**Background**

Switchboard builders meter each phase of their main busbars. A meter cannot take the line current or the line voltage, so each phase needs a low-voltage current transformer, supplied with its own length of busbar, that bolts into the run and feeds the meter a small, insulated copy of the current. We expect to make 20,000 a year.

**Goals**

- Ratio 2000/5 A at 50 Hz, class 0.5 at 5 VA, instrument security factor 10.
- The bar comes out with hand tools, without opening the insulation. Once fixed, the transformer must not slide along it under 100 N.
- Supplied without its bar, the transformer must also pass a customer's 100 × 10 mm bar, on edge or flat, carried by the board's own supports.
- Meter connections and rating data stay visible, and can be sealed with 1.5 mm wire.

**Constraints**

- System voltage 0.66 kV; test voltage 3 kV for one minute. From line metal to winding, terminals and fixings: 8 mm clearance and 12 mm creepage.
- Fault current 40 kA for one second. The board's bar supports on both sides take the magnetic forces.
- Continuous duty in still air at 40 °C, indoors. Housing plastics to V-0.
- Phases stand at 185 mm centres, with bars 100 mm wide on edge. At most 155 mm across the phase, 180 mm above the panel, 210 mm along the bar, and 1.8 kg complete.
- Adjoining bars lap 50 mm and take two M12 bolts in one row, 60 mm apart; the two rows are 138 mm apart. A voltage lead joins the line on an M6 bolt.
- Panel: four M6 screws with 12 mm washers, 37 mm apart across the bar and 78 mm along it. They alone carry the transformer, plus a 20 N push at its top, until the bar is joined.
- Meter leads: loops of solid wire up to 4 mm², or M5 ring lugs, tightened to 2 N m.

The maker is a mid-sized electrical component firm with presses, machining, moulding, coil winding and heat treatment. Its suppliers cover castings, extrusions, rubber, plating, springs, printed parts and standard fasteners.

**Design reasoning**

**What the brief fixes**

With one primary turn, 2000/5 A needs 400 secondary turns. The burden takes 5 VA / 5 A = 1 V. The core must be large enough for class 0.5, yet saturate before ten times rated current. The bar must pass on edge or flat, and that sets the width.

**Getting the bar through the ring**

1. **An uncut ring core.** A split core could be fitted round a bar already in place. But two joints of 0.02 mm each, at the 0.47 T worked out below, need 0.47/(4π×10⁻⁷) × 0.00004 = 15 ampere-turns peak. That is 11 rms, or 0.5% of 2000: some 18 minutes of phase error, where class 0.5 allows 30. The bar comes out anyway, so the core stays closed.

2. **A round window with four notches.** A rectangular core close round an upright bar would be narrower, but could not pass a 100 mm bar lying flat. A plain round hole would pass both and hold neither upright. The window is 91 mm across, with notches 13 mm wide and 102 mm over each pair. They allow for a bar rolled 1 mm too wide: 100.6 mm would be 0.4 mm too short for it, while 102 mm leaves it 1 mm of play.

3. **The width follows from the window.** The outer corners of the notch walls reach a radius of about 54.2 mm. The finished coil runs from 55 to 67.75 mm. With 0.75 mm of air and a 2.5 mm wall, the case is 142 mm wide.

**A core neither too small nor too large**

4. **Winding.** Wire of 1.4 mm has 1.54 mm², so it carries 3.2 A/mm². The bore holds about 240 turns in one layer, so there are two. Some 25 m of wire has about 0.32 Ω warm, which drops 1.6 V and loses 8 W.

5. **Core.** The ring is grain-oriented steel strip, 119.5 mm bore, 126 mm outside and 20 mm wide, with about 62 mm² of steel. The flux density is 2.6 V / (4.44 × 50 × 400 × 62×10⁻⁶) = 0.47 T. Exciting current is estimated at 0.2% of the whole. Saturation near 1.9 T comes at about four times rated current. Two and a half times the steel would use up the security factor.

6. **Cups instead of tape round the core.** Strain spoils annealed strip. Two nylon cups, rim to rim, take the pull of the wire and give it corners of 2 mm radius.

**Keeping 660 V away from the meter**

7. **Two case halves that lap round the window.** A butt joint in a 2.7 mm wall would leave only about 3 mm from bar to coil. The rear half therefore has an unbroken lip, 12 mm long, that enters a rebate in the front half. The path is about 1.4 mm out, 12 mm along and 1 mm over the lip: over 14 mm.

8. **Coil support.** Eight foam pads, 3 mm thick, are squeezed to 2.1 mm between coil and case. Corner ribs centre the coil with 0.6 mm of play.

**Holding the bar without a hole through the coil**

9. **Bar.** Copper of 100 × 10 mm would weigh 1.65 kg and bring the product to about 2.6 kg. Aluminium 6101-T6 of 100 × 12 mm weighs 0.59 kg and carries 2000/1200 = 1.7 A/mm². Its loss is about 20 W cold, estimated at 26 W warm.

10. **Clamp.** A screw through the side of the case would have to cross the coil, and driven plastic wedges creep loose. Instead a steel strip lies in a side notch and carries an M5 × 60 screw beyond each case face, where a driver reaches it. The screws push the bar against lands on the far notch walls; the reaction seats the strip on its notch floor. Dimples under the screw tips centre the bar, which has 1 mm of play above and below. Strip and bar both pass through the window, so they form no shorted turn round the core.

11. **Torque.** At 0.4 N m each screw presses with 0.4/(0.2 × 0.005) = 400 N. The lands, two of 4 × 39 mm, then see 800/312 = 2.6 MPa. The strip's ends spring by over half a millimetre and keep the load as plastic settles.

**Terminals that plastic cannot loosen**

12. **All-metal stack.** Screw, spring washer, washer, brass plate and square nut clamp only each other. Creep in the case cannot slacken the contact.

13. **Seal.** A clear cover stands over both terminals and the label. One cross-drilled screw holds it and takes the seal wire. Four arches let leads out on either side.

**Standing on the panel**

14. **Push-in feet.** Moulded lugs would put plastic under the panel screws. Four steel feet push into closed slots, two a face. Their soles lie 0.15 mm high, so the panel screws pull the case down on its runners.

**Making it at 20,000 a year**

- Case halves and cover: injection moulded in V-0 polycarbonate, with draft and pockets open to the seam. The seats for bar, feet and terminals stay level. The cover's tool is polished.
- Core cups: injection moulded in PA6, with a thicker floor to lead the melt round.
- Core: strip wound, end welded, then annealed.
- Winding and polyester wrap: put on by toroidal machines, which need a bore open to the shuttle.
- Terminal plates and feet: progressive dies, with holes clear of bends. Feet are zinc plated.
- Clamp strip: pierced, tapped and blanked soft, then hardened, tempered and plated.
- Bar: sawn from extruded flat, then drilled and dimpled. 
- Sealing screw: turned, slotted and cross-drilled.
- Label and pads: cut on steel-rule dies.
- Bought: four 3.5 × 13 tapping screws, two M5 × 60 clamp screws, two M5 × 10 terminal screws with washers and spring washers, two M5 and one M4 square nuts.

**Order of assembly**

1. Bed the core in its cups with silicone; wind, varnish and tape it.
2. Stick on the pads, and solder the leads to the terminal plates away from the plastic.
3. Lay the coil and plates in the rear half and slide in the nuts.
4. Close the front half; drive two case screws from each face.
5. Fit washers and terminal screws, then test.
6. Add label, cover and sealing screw.
7. Push in the feet. Slide in strip and bar, and tighten the clamp screws to 0.4 N m.

**Check against the brief**

- Class 0.5 at 5 VA: to be tested.
- Security factor 10: about 4 calculated; to be tested.
- Bar removal: met; two screws free it and the case stays shut.
- Sliding under 100 N: to be tested after heat cycles. The lands alone give 800 × 0.2 = 160 N when new.
- Customer's 100 × 10 mm bar: met; even one that measures 101 mm across has 1 mm of play in either pair of notches. Flat, with the strip out, it has 10.6 mm between the strip's ribs and 102 mm across. The clamp cannot hold it that way; only the feet do, so their hold along the bar must be worked out too.
- Visible and sealable: met; the wire holes are 2 mm.
- 3 kV: to be tested.
- Clearance and creepage: met; the shortest path, bar to coil, is over 14 mm, against 8 and 12 mm.
- 40 kA for one second: to be tested. The bar warms by about 16 K, and 31 K across its bolt holes.
- Still air at 40 °C: to be tested, with 34 W to shed. The bar's 26 W over 0.043 m² is about 600 W/m², which bare metal sheds some 70 K above the air. What the adjoining bars draw off must be worked out first; if too little, the bar must be painted.
- V-0 housing: not shown yet. The rating goes by thickness, so the polycarbonate grade must be one that holds it at the lip's 1 mm.
- Size: met, at 142 mm across, 165.5 mm high and 190 mm along the bar, against 155, 180 and 210 mm. Phases at 185 mm centres leave 43 mm between cases.
- Mass: met, at about 1.5 kg against 1.8 kg.
- Bar joints and voltage lead: met for size, with 14 mm holes 60 mm apart in rows 138 mm apart, and a 7 mm hole for the M6 bolt.
- Panel fixing: the slots fit M6 screws at 37 × 78 mm; strength to be tested. On an upright panel, the weight and a 20 N push at the top put (20 × 165.5 + 15 × 74.5)/(2 × 36) = 61 N on a foot. Its steel yields near 14 × 1.5²/6 × 355/19.5 = 96 N, but the hold of the plastic slots is not calculated, and must be before release.
- Meter leads: met for size. A 2.3 mm loop leaves the nut fully engaged and 1.2 mm under the cover. The hold of the plastic round nut and plate against 2 N m is to be tested.

Weak spots still open: the clamp strip would take a set at an estimated 0.9 N m, which a hand driver soon passes. The fitting instructions give 0.4 N m, but the strip needs a stop that limits its bend. The feet suit light handling only, and need deeper slots if the sum falls short. Accepted: the cover has no gasket, and needs none indoors.

Not accepted: an open secondary gives dangerous voltage peaks, so it must be shorted before the meter is disconnected. The fitting instructions call for a shorting terminal block in the board's meter leads.

design.py (build123d, millimetres) builds the pieces and their assembly, and ends with product, the parts list, where each made piece names the folder of its shop programs. Its other words: bodies: what moves as one, the first standing still; joins: how the copies of a body hold; joints: a tree, each at 0 in the pose drawn; after: joints that move first; holds_by: the pair that keeps a setting, or hand, or load; stops: copies that meet at the end of a range; order: each copy with the way it comes from, and how far; show: about six seconds of the product at work; stands: false if it is held, hung or bolted down; mounted: what a wall, door or bench holds; comes_out: pulls right out; part_of: the larger machine; in_place: wound, tied or threaded where it sits; yearly: how many are made in a year; spec: the ratings, loads, sizes and flows of such a product; tools: tool points with their payload; harnesses: wires and cables with their ends, holds and runs, cut to length.

FILE: design.py
"""Window-type current transformer, 0.66 kV, 2000/5 A, 5 VA, with its busbar."""
from math import atan2, cos, degrees, hypot, radians, sin, tan

from build123d import *


# Case
CASE_W, CASE_H, CASE_R = 142, 149, 13
HALF_T, EDGE_R = 19.5, 3
WALL, RIB = 2.5, 1.6
DRAFT, BORE_DRAFT = 1, 0.7
PLAY, GRIP = 0.15, 0.1  # clearance a side; interference across a press fit
TOP = CASE_H / 2
FLOOR = HALF_T - WALL
WINDOW_D, NOTCH_W, NOTCH_SPAN, NOTCH_R = 91, 13, 102, 0.3  # CT window for a bar 100 x 12 on edge, or 100 x 10 flat
WINDOW_WALL, LAP, SKIN_T, LIP_T = 2.7, 12, 1.3, 1.3  # the walls overlap all round: over 14 of creepage from bar to coil
SEAT_W, GUIDE_W, RUNNER_X, RUNNER_W = 4, 0.8, 45, 1.5
PLINTH_W, PLINTH_H, PLINTH_T = 36.5, 4, 13.2
BOSS_X, BOSS_Y, WELL_D = 58, 61, 8
BOSS_D, PILOT_D, CASE_HOLE_D = 8, 3.1, 3.9  # for 3.5 tapping screws

# Core and winding
CORE_ID, CORE_OD, CORE_W = 119.5, 126, 20
PRIMARY_AMPS, SECONDARY_AMPS = 2000, 5
TURNS = PRIMARY_AMPS // SECONDARY_AMPS
CORE_R = (CORE_ID + CORE_OD) / 4
GROOVE_W, GROOVE_H = (CORE_OD - CORE_ID) / 2 + 0.5, CORE_W / 2 + 0.1
CUP_WALL, CUP_FLOOR, CUP_R = 0.8, 1.5, 2  # the corner radius is more than the wire's diameter
CUP_W, CUP_H = GROOVE_W + 2 * CUP_WALL, GROOVE_H + CUP_FLOOR
WIRE_D, WINDING_T, BOW, WRAP_T = 1.4, 3, 0.4, 0.3  # two layers, which bow off the long sides
COIL_R, COIL_H = CORE_R + CUP_W / 2 + BOW + WINDING_T + WRAP_T, CUP_H + WINDING_T + WRAP_T
COIL_PLAY = 0.6
LEAD_ANGLE, LEAD_GAP_D, LEAD_L = 40, 4, 26
PAD_L, PAD_W, PAD_R, PAD_T = 32, 12, 1, 3  # foam, squeezed by 30%
PAD_ANGLES = range(45, 360, 90)  # back to back on both faces

# Busbar and its clamp
BAR_L, BAR_W, BAR_T = 190, 100, 12
BOLT_D, BOLT_X, BOLT_PITCH = 14, 69, 60  # for M12 bolts
TAP_D, HOLE_CHAMFER = 7, 0.4
CLAMP_X, CLAMP_D, CLAMP_L, CLAMP_TIP_D = 32.5, 5, 60, 3.8  # ISO 7045 M5x60
DIMPLE_D, DIMPLE_ANGLE = 8, 120
CLAMP_TORQUE = 0.4  # N m at most, for the fitting instructions: about 400 N a screw, one turn past contact
STRIP_L, STRIP_W, STRIP_T = 77, 12.6, 2.5
KEEPER_H, KEEPER_L, STRIP_FLOAT = 1.2, 15, 0.3  # ribs that keep the loosened strip in its notch

# Feet
FOOT_Y, FOOT_W, FOOT_T, FOOT_REACH = 18.5, 14, 1.5, 25
FOOT_RISE, FOOT_SHELF, FOOT_ANGLE, FOOT_BEND_R = 3, 2, 45, 2.3
FOOT_SLOT_W, FOOT_SLOT_L = 6.6, 10.5  # for M6 panel screws
TONGUE_L, TONGUE_PLAY, SOCKET_WALL = 14.5, 0.15, 2
CRUSH_W, CRUSH_PITCH = 0.6, 7  # ribs in each socket that grip the tongue
FOOT_LIFT = 0.15  # of the soles, so that the panel screws pull the case down on its runners
SOCKET_Y = FOOT_LIFT + FOOT_RISE + FOOT_T / 2 - TOP

# Terminals, cover and seal
TERMINAL_Y, TERMINAL_D, TERMINAL_L, TERMINAL_HOLE_D = 25.5, 5, 10, 5.3  # M5, for a wire loop or ring lug
PLATE_L, PLATE_W, PLATE_T, PLATE_BEND_R = 13, 12, 1, 0.8  # it straddles the nut's housing
TAIL_L, EAR_W, EAR_H, LUG_W, LUG_HOLE_D = 9, 16, 2, 5, 1.8
EAR_Z = -(WALL + EAR_W - PLATE_W) / 2
LEG = [(PLATE_W / 2, -WALL / 2), (EAR_W / 2, EAR_Z), (EAR_W / 2, EAR_Z - EAR_H)]  # half width, height
TAIL = [*LEG, (LUG_W / 2, EAR_Z - EAR_H), (LUG_W / 2, -TAIL_L)]
LUG_Z = LUG_W / 2 - TAIL_L
CORNER_R = 0.6  # of stamped outlines
WASHER_T, SPRING_T = 1, 0.5
COVER_L, COVER_W, COVER_H, COVER_R, COVER_WALL = 72, 30, 11, 2.5, 1.5
ARCH_W, ARCH_H, POST_D = 7, 8.5, 7.5
SEAL_EYE = (5, 7)
LABEL_L, LABEL_W, LABEL_T, LABEL_R = 35, 23, 0.1, 2
SEAL_D, SEAL_L, SEAL_HOLE_D = 4, 14, 4.5
SEAL_HEAD_D, SEAL_HEAD_H, SEAL_CHAMFER, SEAL_TIP = 6.4, 5.5, 0.8, 0.5
SEAL_SLOT_W, SEAL_SLOT_H, SEAL_WIRE_D, SEAL_WIRE_Z = 1.2, 1.4, 2, 2
SEAL_SHANK_L, SEAL_NECK_D, SEAL_NECK_L = 7.5, 3, 1.5  # plain shank and thread relief
NUTS = {4: (7, 3.2), 5: (8, 4)}  # DIN 557 square nuts: across flats, height
PITCH = {4: 0.7, 5: 0.8}

# Places on a case half
WELLS = [(BOSS_X, BOSS_Y), (-BOSS_X, -BOSS_Y)]
BOSSES = [(-BOSS_X, BOSS_Y), (BOSS_X, -BOSS_Y)]
NUT_SEATS = [  # thread, screw hole, place along the top, level of the nut's upper face
    (TERMINAL_D, TERMINAL_HOLE_D, TERMINAL_Y, TOP),
    (TERMINAL_D, TERMINAL_HOLE_D, -TERMINAL_Y, TOP),
    (SEAL_D, SEAL_HOLE_D, 0, TOP + PLINTH_H - WALL),
]
SIDES = (1, -1)


def window_outline(grow=0):
    """The round window with its four notches, larger all round by grow."""
    with BuildSketch() as outline:
        Circle(WINDOW_D / 2 + grow)
        for turn in (0, 90):
            RectangleRounded(NOTCH_SPAN + 2 * grow, NOTCH_W + 2 * grow, NOTCH_R + grow, rotation=turn)
        fillet(outline.vertices().sort_by_distance((0, 0))[:8], NOTCH_R + grow / 2)
    return outline.sketch


def window_plug(grow=0):
    """The window from seam to face; it widens toward the face."""
    with BuildPart() as plug:
        extrude(window_outline(grow), HALF_T)
        draft(plug.faces().filter_by(Plane.XY, reverse=True), Plane.XY, -BORE_DRAFT)
    return plug.part


def case_outside(side):
    """A case half before it is hollowed: seam on z = 0, face up, y toward the terminals; side is the way the bar is pressed."""
    with BuildPart() as body:
        with BuildSketch():
            RectangleRounded(CASE_W, CASE_H, CASE_R)
        extrude(amount=HALF_T, taper=DRAFT)
        fillet(body.edges().group_by(Axis.Z)[-1], EDGE_R)
        # Plinth: carries the label and keeps the cover from turning
        with BuildSketch(), Locations((0, TOP)):
            RectangleRounded(PLINTH_W, 2 * PLINTH_H, 0.8)
        extrude(amount=PLINTH_T, taper=DRAFT)
        # Two level runners under the drafted bottom stand flat on the panel
        with BuildSketch(), Locations((0, WALL / 2 - TOP)), GridLocations(2 * RUNNER_X, 0, 2, 1):
            Rectangle(RUNNER_W, WALL)
        extrude(amount=HALF_T - EDGE_R)
        add(window_plug(), mode=Mode.SUBTRACT)
        # Level lands in the drafted upright notches: the bar is pressed flat on the far walls and guided on the floors
        with BuildSketch():
            with Locations((side * (NOTCH_W + SKIN_T) / 2, 0)), GridLocations(0, BAR_W - SEAT_W, 1, 2):
                Rectangle(SKIN_T, SEAT_W)
            with GridLocations(0, NOTCH_SPAN + SKIN_T, 1, 2):
                Rectangle(GUIDE_W, SKIN_T)
        extrude(amount=HALF_T)
    return body.part


def case_room():
    # The hollow of a case half, open to the seam
    with BuildPart() as room:
        with BuildSketch():
            RectangleRounded(CASE_W - 2 * WALL, CASE_H - 2 * WALL, CASE_R - WALL)
        extrude(amount=FLOOR, taper=DRAFT)
        add(window_plug(WINDOW_WALL), mode=Mode.SUBTRACT)
        fillet(room.edges().group_by(Axis.Z)[-1], 0.6)
        with BuildSketch(), Locations((0, TOP - WALL)):
            Rectangle(PLINTH_W - 2 * WALL, 2 * PLINTH_H)
        extrude(amount=PLINTH_T - WALL, taper=DRAFT)
        # Screw wells and bosses
        with BuildSketch(Plane.XY.offset(FLOOR)):
            with Locations(WELLS):
                Circle(WELL_D / 2 + RIB)
            with Locations(BOSSES):
                Circle(BOSS_D / 2)
        extrude(amount=-FLOOR, taper=BORE_DRAFT, mode=Mode.SUBTRACT)
        # Corner ribs centre the coil
        rib_l = hypot(BOSS_X, BOSS_Y) - COIL_R - COIL_PLAY
        with BuildSketch(Plane.XY.offset(FLOOR)):
            for x, y in WELLS + BOSSES:
                with PolarLocations(COIL_R + COIL_PLAY + rib_l / 2, 1, degrees(atan2(y, x))):
                    Rectangle(rib_l, RIB)
        extrude(amount=-0.7 * FLOOR, taper=BORE_DRAFT, mode=Mode.SUBTRACT)
        # Closed sockets for the feet
        with BuildSketch(Plane.XY.offset(FLOOR)), Locations((0, SOCKET_Y)), GridLocations(2 * FOOT_Y, 0, 2, 1):
            Rectangle(FOOT_W + 2 * SOCKET_WALL, FOOT_T + 2 * SOCKET_WALL)
        extrude(amount=-TONGUE_L, taper=DRAFT, mode=Mode.SUBTRACT)
        # Each terminal nut lies in a close housing, and reaches up through the wall to the plate that straddles it
        flats, height = NUTS[TERMINAL_D]
        for x in (TERMINAL_Y, -TERMINAL_Y):
            with BuildSketch(Plane.XY.offset(FLOOR)), Locations((x, TOP - height)):
                Rectangle(PLATE_L - 2 * PLATE_T, height)
            extrude(amount=-FLOOR, taper=BORE_DRAFT, mode=Mode.SUBTRACT)
            for high, deep in ((height + PLAY - WALL, FLOOR), (height + 2 * PLAY, flats / 2 + PLAY)):
                with BuildSketch(), Locations((x, TOP - height - PLAY)):
                    Rectangle(flats + 2 * PLAY, high, align=(Align.CENTER, Align.MIN))
                extrude(amount=deep, taper=DRAFT)
            with Locations(Location((x, TOP, 0), (-90, 0, 0))):
                add(split(saddle(GRIP), Plane.XZ, mode=Mode.PRIVATE))
        # The sealing nut lies on a shelf, and two cheeks keep it from turning
        flats, height = NUTS[SEAL_D]
        middle = TOP + PLINTH_H - WALL - height / 2
        with BuildSketch(Plane.XY.offset(PLINTH_T - WALL)), Locations((0, middle)), GridLocations(flats + RIB + 2 * PLAY, 0, 2, 1):
            Rectangle(RIB + PLAY, height + RIB)
        extrude(amount=WALL - PLINTH_T, taper=BORE_DRAFT, mode=Mode.SUBTRACT)
        with BuildSketch(Plane.XY.offset(FLOOR)), Locations((0, middle - (height + RIB) / 2 - PLAY)):
            Rectangle(flats + 2.5 * RIB, RIB + 2 * PLAY)
        extrude(amount=-FLOOR, taper=BORE_DRAFT, mode=Mode.SUBTRACT)
        # A rib behind each nut, and room for its screw
        for thread, hole, x, level in NUT_SEATS:
            flats, height = NUTS[thread]
            with BuildSketch(Plane.XY.offset(FLOOR)), Locations((x, level - height / 2)):
                Rectangle(RIB + 2 * PLAY, height + RIB)
            extrude(amount=flats / 2 + PLAY - FLOOR, taper=BORE_DRAFT, mode=Mode.SUBTRACT)
            with BuildSketch(Plane((x, level, 0), x_dir=(0, 0, -1), z_dir=(0, 1, 0))):
                Circle(hole / 2)
            extrude(amount=height + WALL, both=True)
        # Pilot holes
        with BuildSketch(), Locations(BOSSES):
            Circle(PILOT_D / 2)
        extrude(amount=FLOOR, taper=BORE_DRAFT)
    return room.part


def case_sockets():
    """What opens to the face of a case half: two screw wells and two foot slots."""
    with BuildPart() as sockets:
        with BuildSketch(Plane.XY.offset(HALF_T)), Locations(WELLS):
            Circle(WELL_D / 2)
        extrude(amount=-FLOOR, taper=BORE_DRAFT)
        with BuildSketch(), Locations(WELLS):
            Circle(CASE_HOLE_D / 2)
        extrude(amount=WALL)
        # Foot slots
        mouth = 2 * (TONGUE_L * tan(radians(BORE_DRAFT)) + TONGUE_PLAY)
        with BuildSketch(Plane.XY.offset(HALF_T)), Locations((0, SOCKET_Y)), GridLocations(2 * FOOT_Y, 0, 2, 1):
            Rectangle(FOOT_W + mouth, FOOT_T + mouth)
        extrude(amount=-TONGUE_L, taper=BORE_DRAFT)
        # Level crush ribs on floor and roof, with a lead-in at the mouth
        crest, end = (FOOT_T - GRIP) / 2, HALF_T - TONGUE_L
        with BuildSketch(mode=Mode.PRIVATE) as ribs:
            Polygon((crest, end), (FOOT_T, end), (FOOT_T, HALF_T), (crest, HALF_T - EDGE_R), align=None)
            mirror(about=Plane.YZ)
        with BuildSketch(*[Plane.YZ.offset(s * FOOT_Y + t * CRUSH_PITCH / 2) for s in SIDES for t in SIDES]), Locations((SOCKET_Y, 0)):
            add(ribs.sketch)
        extrude(amount=CRUSH_W / 2, both=True, mode=Mode.SUBTRACT)
    return sockets.part


def case_shell(side):
    """What both halves share; the rear one is turned about the upright."""
    with BuildPart() as shell:
        add(case_outside(side))
        add(case_room(), mode=Mode.SUBTRACT)
        add(case_sockets(), mode=Mode.SUBTRACT)
    return shell.part


def make_front_case_half():
    with BuildPart() as half:
        add(case_shell(-1))
        # Rebate all round the window, for the lip of the rear half
        with BuildPart(mode=Mode.SUBTRACT):
            extrude(window_outline(WINDOW_WALL + 1), LAP + PLAY)
            add(window_plug(SKIN_T), mode=Mode.SUBTRACT)
    return half.part


def strip_keepers():
    # Two ribs along the walls of one side notch; the clamp strip slides in behind them
    with BuildPart() as keepers:
        with BuildSketch(), Locations((STRIP_T + STRIP_FLOAT + (RIB - NOTCH_SPAN) / 2, 0)), GridLocations(0, NOTCH_W, 1, 2):
            Rectangle(RIB, 2 * KEEPER_H)
        extrude(amount=KEEPER_L, taper=BORE_DRAFT)
    return keepers.part


def make_rear_case_half():
    # Its screw wells lie on the other diagonal
    with BuildPart() as half:
        add(case_shell(1))
        add(strip_keepers())
        # Unbroken lip all round the window
        with BuildPart() as lip:
            extrude(window_outline(WINDOW_WALL) - window_outline(WINDOW_WALL - LIP_T), -LAP)
            draft(lip.faces().filter_by(Plane.XY, reverse=True), Plane.XY, -BORE_DRAFT)
    return half.part


def make_core():
    # Uncut ring of grain-oriented strip, annealed after winding
    with BuildPart() as core:
        Cylinder(CORE_OD / 2, CORE_W)
        Hole(CORE_ID / 2)
    return core.part


def cup_outside():
    """A core cup before it is hollowed; its rim lies on z = 0."""
    with BuildPart() as body:
        with BuildSketch(Plane.XZ) as section, Locations((CORE_R, 0)):
            Trapezoid(CUP_W, CUP_H, 90 - BORE_DRAFT, align=(Align.CENTER, Align.MIN))
            fillet(section.vertices().group_by(Axis.Y)[-1], CUP_R)
        revolve(axis=Axis.Z)
    return body.part


def make_core_cup():
    # Two cups, rim to rim, box the core: they take the pull of the wire and give it round corners
    with BuildPart() as cup:
        add(cup_outside())
        with BuildSketch(Plane.XZ), Locations((CORE_R, 0)):
            Trapezoid(GROOVE_W, GROOVE_H, 90 - BORE_DRAFT, align=(Align.CENTER, Align.MIN))
        revolve(axis=Axis.Z, mode=Mode.SUBTRACT)
    return cup.part


def coil_ring(build):
    """The boxed core with all that is wound on it up to build."""
    with BuildPart() as ring:
        with BuildSketch(Plane.XZ), Locations((CORE_R, 0)):
            RectangleRounded(CUP_W + 2 * (build + BOW), 2 * (CUP_H + build), CUP_R + build)
        revolve(axis=Axis.Z)
    return ring.part


def make_winding():
    with BuildPart() as winding:
        add(coil_ring(WINDING_T))
        with Locations(Rot(), Rot(X=180)):
            add(cup_outside(), mode=Mode.SUBTRACT)
        with PolarLocations(COIL_R, 1, 90 + LEAD_ANGLE):
            Cylinder(WIRE_D / 2, 2 * (COIL_R - CORE_R), rotation=(0, 90, 0), mode=Mode.SUBTRACT)
    return winding.part


def make_outer_wrap():
    # Lapped polyester tape over the winding, parted where the two leads come out
    with BuildPart() as wrap:
        add(coil_ring(WINDING_T + WRAP_T))
        add(coil_ring(WINDING_T), mode=Mode.SUBTRACT)
        with PolarLocations(COIL_R, 2, 90 - LEAD_ANGLE, 2 * LEAD_ANGLE, endpoint=True):
            Cylinder(LEAD_GAP_D / 2, WINDING_T, rotation=(0, 90, 0), mode=Mode.SUBTRACT)
    return wrap.part


def make_busbar():
    """The one-turn primary; its dimpled face lies on z = 0."""
    with BuildPart() as bar:
        with BuildSketch():
            Rectangle(BAR_L, BAR_W)
        extrude(amount=-BAR_T)
        with GridLocations(2 * BOLT_X, BOLT_PITCH, 2, 2):
            Hole(BOLT_D / 2)
        with Locations((-CLAMP_X, BOLT_PITCH / 2)):
            Hole(TAP_D / 2)
        chamfer(bar.edges().filter_by(GeomType.CIRCLE), HOLE_CHAMFER)
        # Dimples for the tips of the clamp screws
        with GridLocations(2 * CLAMP_X, 0, 2, 1):
            Cone(0, DIMPLE_D / 2, DIMPLE_D / 2 / tan(radians(DIMPLE_ANGLE / 2)), align=(Align.CENTER, Align.CENTER, Align.MAX), mode=Mode.SUBTRACT)
    return bar.part


def make_clamp_strip():
    """A flat that lies in a side notch and carries a clamp screw at each end."""
    # Hardened and tempered: its ends spring 0.5 at the rated torque, which locks the screws and takes up creep
    with BuildPart() as strip:
        with BuildSketch():
            RectangleRounded(STRIP_L, STRIP_W, CORNER_R)
        extrude(amount=STRIP_T)
        with GridLocations(2 * CLAMP_X, 0, 2, 1):
            Hole(CLAMP_D / 2)  # M5
    return strip.part


def make_foot():
    """Joggled push-in tab; x runs outward from the case face."""
    knee = FOOT_SHELF + (FOOT_BEND_R + FOOT_T / 2) * tan(radians(FOOT_ANGLE / 2))
    heel = knee + FOOT_RISE / tan(radians(FOOT_ANGLE))
    low, high = FOOT_T / 2, FOOT_RISE + FOOT_T / 2
    with BuildPart() as foot:
        with BuildSketch(Plane.XZ):
            with BuildLine():
                FilletPolyline((-TONGUE_L, high), (knee, high), (heel, low), (FOOT_REACH, low), radius=FOOT_BEND_R + FOOT_T / 2)
            trace(line_width=FOOT_T)
        extrude(amount=FOOT_W / 2, both=True)
        with BuildSketch(), Locations((FOOT_REACH, 0)):
            SlotOverall(2 * FOOT_SLOT_L, FOOT_SLOT_W)
        extrude(amount=FOOT_T, mode=Mode.SUBTRACT)
        corners = foot.edges().filter_by(Axis.Z).group_by(Axis.X)
        fillet(corners[0] + corners[-1], CORNER_R)
    return foot.part


def saddle(less=0):
    """The terminal plate without its holes; made smaller by the grip, it is its own seat in the case."""
    leg, level, neck = (PLATE_L - PLATE_T - less) / 2, PLATE_T / 2, -PLATE_BEND_R - 0.1
    with BuildPart() as body:
        with BuildSketch(Plane.XZ):
            with BuildLine():
                FilletPolyline((-leg, neck), (-leg, level), (leg, level), (leg, neck), radius=PLATE_BEND_R + PLATE_T / 2)
            trace(line_width=PLATE_T)
        extrude(amount=(PLATE_W - less) / 2, both=True)
        for x, corners in ((-leg, LEG), (leg, TAIL)):
            side = [(y - less / 2, z) for y, z in ((PLATE_W / 2, neck), *corners)]
            with BuildSketch(Plane.YZ.offset(x)):
                with BuildLine():
                    outline = FilletPolyline(*[(-y, z) for y, z in side], *side[::-1], radius=CORNER_R)
                    Line(outline @ 1, outline @ 0)
                make_face()
            extrude(amount=PLATE_T / 2, both=True)
    return body.part


def make_terminal_plate():
    """Saddle over the nut, so that the screw clamps only metal."""
    # The closing halves wedge it down by the sloping ears of its legs; the outer leg ends in a solder lug
    with BuildPart() as plate:
        add(saddle())
        Hole(TERMINAL_HOLE_D / 2)
        with Locations(Location(((PLATE_L - PLATE_T) / 2, 0, LUG_Z), (0, 90, 0))):
            Hole(LUG_HOLE_D / 2, PLATE_T)
    return plate.part


def cover_outside():
    """The cover before it is hollowed; its rim lies on z = 0."""
    with BuildPart() as body:
        with BuildSketch():
            RectangleRounded(COVER_W, COVER_L, COVER_R)
        extrude(amount=COVER_H, taper=DRAFT)
        fillet(body.edges().group_by(Axis.Z)[-1], 0.5)
    return body.part


def make_cover():
    """Clear lid over the terminals."""
    ceiling = COVER_H - COVER_WALL
    with BuildPart() as cover:
        add(cover_outside())
        with BuildSketch():
            RectangleRounded(COVER_W - 2 * COVER_WALL, COVER_L - 2 * COVER_WALL, COVER_R - COVER_WALL)
        extrude(amount=ceiling, taper=DRAFT, mode=Mode.SUBTRACT)
        fillet(cover.edges().filter_by_position(Axis.Z, ceiling - 0.1, ceiling + 0.1), 0.5)
        # Post round the sealing screw
        with BuildSketch(Plane.XY.offset(ceiling)):
            Circle(POST_D / 2)
        extrude(amount=PLINTH_H + LABEL_T - ceiling, taper=DRAFT)
        Hole(SEAL_HOLE_D / 2)
        # Eye for the seal wire, which runs from the screw's head down through here and out by an arch
        with Locations(SEAL_EYE):
            Hole(SEAL_WIRE_D / 2)
        # Wire arches in both long walls
        with BuildSketch(Plane.YZ) as arches:
            with GridLocations(2 * TERMINAL_Y, 0, 2, 1):
                Trapezoid(ARCH_W, ARCH_H, 90 - DRAFT, align=(Align.CENTER, Align.MIN))
            fillet(arches.vertices().group_by(Axis.Y)[-1], 3.3)
        extrude(amount=COVER_W, both=True, mode=Mode.SUBTRACT)
    return cover.part


def make_sealing_screw():
    """M4, cross-slotted, with a cross hole for the seal wire."""
    # Without the cover, its plain shank stops on the nut before the tip reaches the coil
    shank, neck = -SEAL_SHANK_L, -SEAL_SHANK_L - SEAL_NECK_L
    with BuildPart() as screw:
        for d, start, end in ((SEAL_HEAD_D, 0, SEAL_HEAD_H), (SEAL_D, shank, 0), (SEAL_NECK_D, neck, shank), (SEAL_D, -SEAL_L, neck)):
            with Locations((0, 0, (start + end) / 2)):
                Cylinder(d / 2, end - start)
        chamfer(screw.edges().sort_by(Axis.Z)[-1], SEAL_CHAMFER)
        chamfer(screw.edges().sort_by(Axis.Z)[0], SEAL_TIP)
        with Locations((0, 0, SEAL_HEAD_H)), PolarLocations(0, 2, angular_range=180):
            Box(2 * SEAL_HEAD_D, SEAL_SLOT_W, 2 * SEAL_SLOT_H, mode=Mode.SUBTRACT)
        with Locations(Location((0, 0, SEAL_WIRE_Z), (90, 0, 0))):
            Hole(SEAL_WIRE_D / 2)
    return screw.part


def make_label():
    with BuildPart() as label:
        with BuildSketch():
            RectangleRounded(LABEL_W, LABEL_L, LABEL_R)
        extrude(amount=LABEL_T)
        Hole(SEAL_HOLE_D / 2)
    return label.part


def make_coil_pad():
    # Self-adhesive foam at its free thickness
    with BuildPart() as pad:
        with BuildSketch():
            RectangleRounded(PAD_W, PAD_L, PAD_R)
        extrude(amount=PAD_T)
    return pad.part


def make_screw(d, length, tip_d, tip_l, head_d, head_h, slot=None):
    """Bought screw with a domed head: cross-recessed, or with a slot of that width."""
    with BuildPart() as screw:
        with BuildSketch(Plane.XZ):
            with BuildLine():
                rim = (head_d / 2, (0.25 if slot else 0.5) * head_h)
                Polyline((0, head_h), (0, -length), (tip_d / 2, -length), (d / 2, tip_l - length), (d / 2, 0), (head_d / 2, 0), rim)
                TangentArc((0, head_h), rim, tangent=(1, 0))
            make_face()
        revolve(axis=Axis.Z)
        if slot:
            with Locations((0, 0, head_h)):
                Box(head_d, slot, head_h, mode=Mode.SUBTRACT)
        else:
            with BuildSketch(Plane.XZ, Plane.YZ), Locations((0, head_h)):
                Trapezoid(1.1 * d, d / 2, 50, rotation=180, align=(Align.CENTER, Align.MIN))
            extrude(amount=d / 10, both=True, mode=Mode.SUBTRACT)
    return screw.part


def make_nut(d):
    flats, height = NUTS[d]
    with BuildPart() as nut:
        with BuildSketch():
            Rectangle(flats, flats)
        extrude(amount=height)
        Hole(d / 2)
    return nut.part


def make_washer(bore, outside, thickness):
    with BuildPart() as washer:
        with BuildSketch():
            Circle(outside / 2)
        extrude(amount=thickness)
        Hole(bore / 2)
    return washer.part


# Places in the product
BAR_Y = NOTCH_W / 2 - BAR_T  # the bar is pressed against the far walls of its notches
CLAMP_Y = BAR_Y + (DIMPLE_D - CLAMP_TIP_D) / 2 / tan(radians(DIMPLE_ANGLE / 2)) - CLAMP_L
RELEASE, CLAMP_OUT, SEAL_OUT, TERMINAL_OPEN, TERMINAL_OUT = (360 * turns for turns in (5, 60, 20, 3, 10))
COVER_LIFT, BAR_OUT = 13, BAR_L / 2 + HALF_T
UNCLAMPED = {"clamp 1": RELEASE, "clamp 2": RELEASE}
STRIP_TRAVEL = 8.3  # each way, until the head of a loosened screw meets the case
TERMINAL_Z = CASE_H + PLATE_T + WASHER_T + SPRING_T
FRONT, REAR = HALVES = "Front case half-1", "Rear case half-1"
PADS = [f"Coil pad-{n + 1}" for n in range(2 * len(PAD_ANGLES))]

if __name__ == "__main__":
    halves = [Plane((0, 0, TOP), x_dir=(0, -s, 0), z_dir=(-s, 0, 0)).location for s in SIDES]
    coil = halves[0]
    cup, pad, foot, plate = make_core_cup(), make_coil_pad(), make_foot(), make_terminal_plate()
    case_screw = make_screw(3.5, 13, 0.7, 2.8, 6.6, 2.9)
    clamp_screw = make_screw(CLAMP_D, CLAMP_L, CLAMP_TIP_D, 0.6, 9.5, 3.7)
    terminal_screw = make_screw(TERMINAL_D, TERMINAL_L, 3.8, 0.6, 8.5, 3.5, slot=1.2)
    nut, washer, spring_washer = make_nut(TERMINAL_D), make_washer(5.3, 10, WASHER_T), make_washer(5.3, 10, SPRING_T)
    assembly = Compound(children=[
        halves[0] * make_front_case_half(),  # Front case half-1
        halves[1] * make_rear_case_half(),  # Rear case half-1
        *[half * Pos(x, y, WALL) * case_screw for half in halves for x, y in WELLS],  # Case screw
        coil * make_core(),  # Core-1
        *[half * cup for half in halves],  # Core cup
        coil * make_winding(),  # Winding-1
        coil * make_outer_wrap(),  # Outer wrap-1
        *[half * Rot(Z=a) * Pos(CORE_R, 0, COIL_H) * pad for half in halves for a in PAD_ANGLES],  # Coil pad
        *[Pos(0, s * TERMINAL_Y, CASE_H - NUTS[TERMINAL_D][1]) * nut for s in SIDES],  # Terminal nut
        *[Rot(Z=90 * s) * Pos(TERMINAL_Y, 0, CASE_H) * plate for s in SIDES],  # Terminal plate
        *[Pos(0, s * TERMINAL_Y, CASE_H + PLATE_T) * washer for s in SIDES],  # Washer
        *[Pos(0, s * TERMINAL_Y, TERMINAL_Z - SPRING_T) * spring_washer for s in SIDES],  # Spring washer
        *[Pos(0, s * TERMINAL_Y, TERMINAL_Z) * Rot(Z=-45) * terminal_screw for s in SIDES],  # Terminal screw
        Pos(0, 0, CASE_H + PLINTH_H - WALL - NUTS[SEAL_D][1] - 0.05) * make_nut(SEAL_D),  # Sealing nut-1
        Pos(0, 0, CASE_H + PLINTH_H) * make_label(),  # Label-1
        Pos(0, 0, CASE_H) * make_cover(),  # Cover-1
        Pos(0, 0, CASE_H + COVER_H) * make_sealing_screw(),  # Sealing screw-1
        *[Rot(Z=a) * Pos(HALF_T, s * FOOT_Y, FOOT_LIFT) * foot for a in (180, 0) for s in SIDES],  # Foot
        Location((0, BAR_Y, TOP), (90, 0, 0)) * make_busbar(),  # Busbar-1
        Location((0, -NOTCH_SPAN / 2, TOP), (-90, 0, 0)) * make_clamp_strip(),  # Clamp strip-1
        *[Location((-s * CLAMP_X, CLAMP_Y, TOP), (90, 0, 0)) * clamp_screw for s in SIDES],  # Clamp screw
    ])


def lead(n, side):
    # A sleeved end of the winding, led in a bow and soldered to the tail of its terminal
    out = Vector(0, side * sin(radians(LEAD_ANGLE)), cos(radians(LEAD_ANGLE)))
    lug = [0, side * (TERMINAL_Y + PLATE_L / 2), CASE_H + LUG_Z]
    return {"name": f"Lead S{n}", "after": "Terminal plate-2",
            "ends": {"coil": {"on": "Winding-1", "by": "lead", "at": Vector(0, 0, TOP) + out * (COIL_R - WRAP_T), "out": out},
                     "tail": {"on": f"Terminal plate-{n}", "by": "solder", "at": lug, "out": [0, side, 0]}},
            "runs": [["coil", LEAD_L, "tail"]],
            "wires": [[f"S{n}", "coil.1", "tail.1", "1.5 mm2 white PTFE", SECONDARY_AMPS]]}  # the solid 1.4 winding wire in a PTFE sleeve


def square_nut(d, grams):
    return {"bought": f"square nut DIN 557 M{d}", "material": "steel", "finish": "zinc steel", "grams": grams,
            "threads": [{"male": False, "d": d, "pitch": PITCH[d], "from": [0, 0, 0], "to": [0, 0, NUTS[d][1]]}]}


product = {
    "name": "Low-voltage current transformer 2000/5 A with busbar",
    "yearly": 20000,
    "pieces": {
        "Front case half": {"folder": "front_case_half", "material": "PC V0", "finish": "black plastic"},
        "Rear case half": {"folder": "rear_case_half", "material": "PC V0", "finish": "black plastic"},
        "Core": {"folder": "core", "material": "grain-oriented electrical steel", "finish": "steel"},
        "Core cup": {"folder": "core_cup", "material": "PA6", "finish": "white plastic"},
        "Winding": {"folder": "winding", "material": "copper winding", "finish": "copper"},
        "Outer wrap": {"folder": "outer_wrap", "material": "insulation winding", "finish": "#e0c040 plastic"},
        "Coil pad": {"folder": "coil_pad", "material": "foam", "finish": "grey foam"},
        "Terminal plate": {"folder": "terminal_plate", "material": "brass C260", "finish": "brass"},
        "Label": {"folder": "label", "material": "polyester film", "finish": "white plastic"},
        "Cover": {"folder": "cover", "material": "PC V0", "finish": "clear"},
        "Sealing screw": {"folder": "sealing_screw", "material": "brass C360", "finish": "brass"},
        "Foot": {"folder": "foot", "material": "structural steel S355", "finish": "zinc steel"},
        "Busbar": {"folder": "busbar", "material": "aluminium 6101-T6", "finish": "aluminium"},
        "Clamp strip": {"folder": "clamp_strip", "material": "steel C45", "finish": "zinc steel"},
        "Case screw": {"bought": "TAPPING 3.5x13"},
        "Clamp screw": {"bought": "ISO7045 M5x60", "finish": "zinc steel"},
        "Terminal screw": {"bought": "slotted round head screw GOST 17473 M5x10", "material": "steel", "finish": "zinc steel", "grams": 2.5,
                           "threads": [{"male": True, "d": TERMINAL_D, "pitch": PITCH[TERMINAL_D], "from": [0, 0, 0], "to": [0, 0, -TERMINAL_L]}]},
        "Washer": {"bought": "ISO7089 M5"},
        "Spring washer": {"bought": "DIN137 M5", "finish": "zinc steel"},
        "Terminal nut": square_nut(TERMINAL_D, 1.4),
        "Sealing nut": square_nut(SEAL_D, 0.9),
    },
    "bodies": {"case": [FRONT], "bar": ["Busbar-1"], "strip": ["Clamp strip-1"], "cover": ["Cover-1"], "seal": ["Sealing screw-1"],
               **{f"clamp {n}": [f"Clamp screw-{n}"] for n in (1, 2)},
               **{f"terminal {n}": [f"Terminal screw-{n}"] for n in (1, 2)}},
    "joins": [
        *[[f"Core cup-{n}", "Core-1", "glue"] for n in (1, 2)],  # bedded in a bead of silicone
        *[["Winding-1", f"Core cup-{n}", "glue"] for n in (1, 2)],  # wound on tight and varnished
        ["Outer wrap-1", "Winding-1", "glue"],  # self-adhesive, like the pads and the label
        *[[pad, "Outer wrap-1", "glue"] for pad in PADS],
        *[[f"Terminal plate-{n}", half, "press"] for n in (1, 2) for half in HALVES],  # the case screws draw the halves onto its legs
        *[[f"Foot-{n + 1}", HALVES[n // 2], "press"] for n in range(4)],
        *[["Label-1", half, "glue"] for half in HALVES],
    ],
    "joints": [
        {"name": "strip", "type": "slide", "on": "case", "moves": "strip", "at": [0, -NOTCH_SPAN / 2, TOP], "axis": [1, 0, 0], "range": [-STRIP_TRAVEL, STRIP_TRAVEL],
         "after": UNCLAMPED, "holds_by": ["Clamp strip-1", FRONT]},
        *[{"name": f"clamp {n}", "type": "screw", "on": "strip", "moves": f"clamp {n}", "at": [-s * CLAMP_X, -NOTCH_SPAN / 2, TOP],
           "axis": [0, -1, 0], "pitch": PITCH[CLAMP_D], "range": [0, CLAMP_OUT], "comes_out": True} for n, s in enumerate(SIDES, 1)],
        {"name": "bar", "type": "slide", "on": "case", "moves": "bar", "at": [0, 0, TOP], "axis": [-1, 0, 0], "range": [-BAR_OUT, BAR_OUT],
         "after": UNCLAMPED, "comes_out": True, "holds_by": ["Clamp screw-1", "Busbar-1"]},
        {"name": "seal", "type": "screw", "on": "case", "moves": "seal", "at": [0, 0, CASE_H], "axis": [0, 0, 1],
         "pitch": PITCH[SEAL_D], "range": [0, SEAL_OUT], "comes_out": True},
        {"name": "cover", "type": "slide", "on": "case", "moves": "cover", "at": [0, 0, CASE_H], "axis": [0, 0, 1], "range": [0, COVER_LIFT],
         "after": {"seal": SEAL_OUT}, "comes_out": True, "holds_by": "hand"},  # screwed down when shut; lifted right away by hand with its screw
        *[{"name": f"terminal {n}", "type": "screw", "on": "case", "moves": f"terminal {n}", "at": [0, s * TERMINAL_Y, CASE_H], "axis": [0, 0, 1],
           "pitch": PITCH[TERMINAL_D], "range": [0, TERMINAL_OUT], "comes_out": True, "after": {"seal": SEAL_OUT, "cover": COVER_LIFT}} for n, s in enumerate(SIDES, 1)],
    ],
    "stops": [
        *[{"joint": f"clamp {n}", "at": 0, "between": [f"Clamp screw-{n}", "Busbar-1"]} for n in (1, 2)],
        *[{"joint": f"terminal {n}", "at": 0, "between": [f"Terminal screw-{n}", f"Spring washer-{n}"]} for n in (1, 2)],
        *[{"joint": "strip", "at": s * STRIP_TRAVEL, "between": [f"Clamp screw-{n + 1}", HALVES[n]]} for n, s in enumerate(SIDES)],
        {"joint": "seal", "at": 0, "between": ["Sealing screw-1", "Cover-1"]},
        {"joint": "cover", "at": 0, "between": ["Cover-1", FRONT]},
    ],
    "harnesses": [lead(n, s) for n, s in enumerate(SIDES, 1)],
    "order": [
        {"put": [REAR]},
        {"group": "coil", "steps": [
            {"put": ["Core cup-2"]},
            *[{"put": [copy], "from": [-1, 0, 0], "travel": 30} for copy in ("Core-1", "Core cup-1")],
            *[{"put": [layer], "in_place": "wound"} for layer in ("Winding-1", "Outer wrap-1")],
            {"put": PADS[:4], "from": [-1, 0, 0], "travel": 20},
            {"put": PADS[4:], "from": [1, 0, 0], "travel": 20},
            {"put": ["Terminal plate-1", "Terminal plate-2"], "from": [0, 0, 1], "travel": 20}]},  # soldered to the leads in a jig, away from the plastic
        {"put": ["@coil"], "from": [-1, 0, 0], "travel": 40},
        {"put": ["Terminal nut-1", "Terminal nut-2", "Sealing nut-1"], "from": [-1, 0, 0], "travel": 30},
        {"put": [FRONT], "from": [-1, 0, 0], "travel": 40},
        {"put": ["Case screw-1", "Case screw-2"], "from": [-1, 0, 0], "travel": 40},
        {"put": ["Case screw-3", "Case screw-4"], "from": [1, 0, 0], "travel": 40},
        *[{"put": [f"{piece}-1", f"{piece}-2"], "from": [0, 0, 1], "travel": 20} for piece in ("Washer", "Spring washer", "Terminal screw")],
        *[{"put": [copy], "from": [0, 0, 1], "travel": 20} for copy in ("Label-1", "Cover-1", "Sealing screw-1")],
        {"put": ["Foot-1", "Foot-2"], "from": [-1, 0, 0], "travel": 20},
        {"put": ["Foot-3", "Foot-4"], "from": [1, 0, 0], "travel": 20},
        {"put": ["Clamp strip-1"], "from": [-1, 0, 0], "travel": 70},
        {"put": ["Busbar-1"], "from": [-1, 0, 0], "travel": 150},
        {"put": ["Clamp screw-1", "Clamp screw-2"], "from": [0, -1, 0], "travel": 70},
    ],
    "show": [
        {"move": UNCLAMPED, "seconds": 0.8},
        {"move": {"bar": 65}, "seconds": 0.9},
        {"move": {"bar": 0}, "seconds": 0.9},
        {"move": {"clamp 1": 0, "clamp 2": 0}, "seconds": 0.8},
        {"move": {"seal": SEAL_OUT}, "seconds": 0.7},
        {"move": {"cover": COVER_LIFT}, "seconds": 0.4},
        {"move": {"terminal 1": TERMINAL_OPEN, "terminal 2": TERMINAL_OPEN}, "seconds": 0.5},
        {"move": {"terminal 1": 0, "terminal 2": 0}, "seconds": 0.5},
        {"move": {"cover": 0}, "seconds": 0.4},
        {"move": {"seal": 0}, "seconds": 0.7},
    ],
    "stands": False,
    "mounted": ["Foot-1", "Foot-2", "Foot-3", "Foot-4"],  # the feet carry the weight; the switchboard's bar supports take the fault forces
    "part_of": "low-voltage switchboard",
    "spec": {"volts": 660, "amps": PRIMARY_AMPS, "hz": 50, "ka": 40, "watts_lost": 34, "cooling": "AN", "ip": 0, "grams": 1500,
             "size": [BAR_L, CASE_W, CASE_H + COVER_H + SEAL_HEAD_H],
             "mates": [[FRONT, "CT window 100", [-HALF_T, 0, TOP], [-1, 0, 0]], ["Busbar-1", "bar 100x12"],
                       ["Busbar-1", "bar end 100", [40 - BAR_L / 2, BAR_Y, TOP], [0, -1, 0]],
                       *[[f"Terminal nut-{n}", "M5"] for n in (1, 2)]],
             "loads": [*[{"joint": f"terminal {n}", "newton_metres": 2} for n in (1, 2)],  # tightening torque of an M5 terminal
                       *[{"joint": f"clamp {n}", "newton_metres": CLAMP_TORQUE} for n in (1, 2)]],
             "swap": {"pull": [-1, 0, 0], "grip": "Busbar-1", "release": "clamp 1", "live": False, "tools": True}},  # both clamp screws release it
}
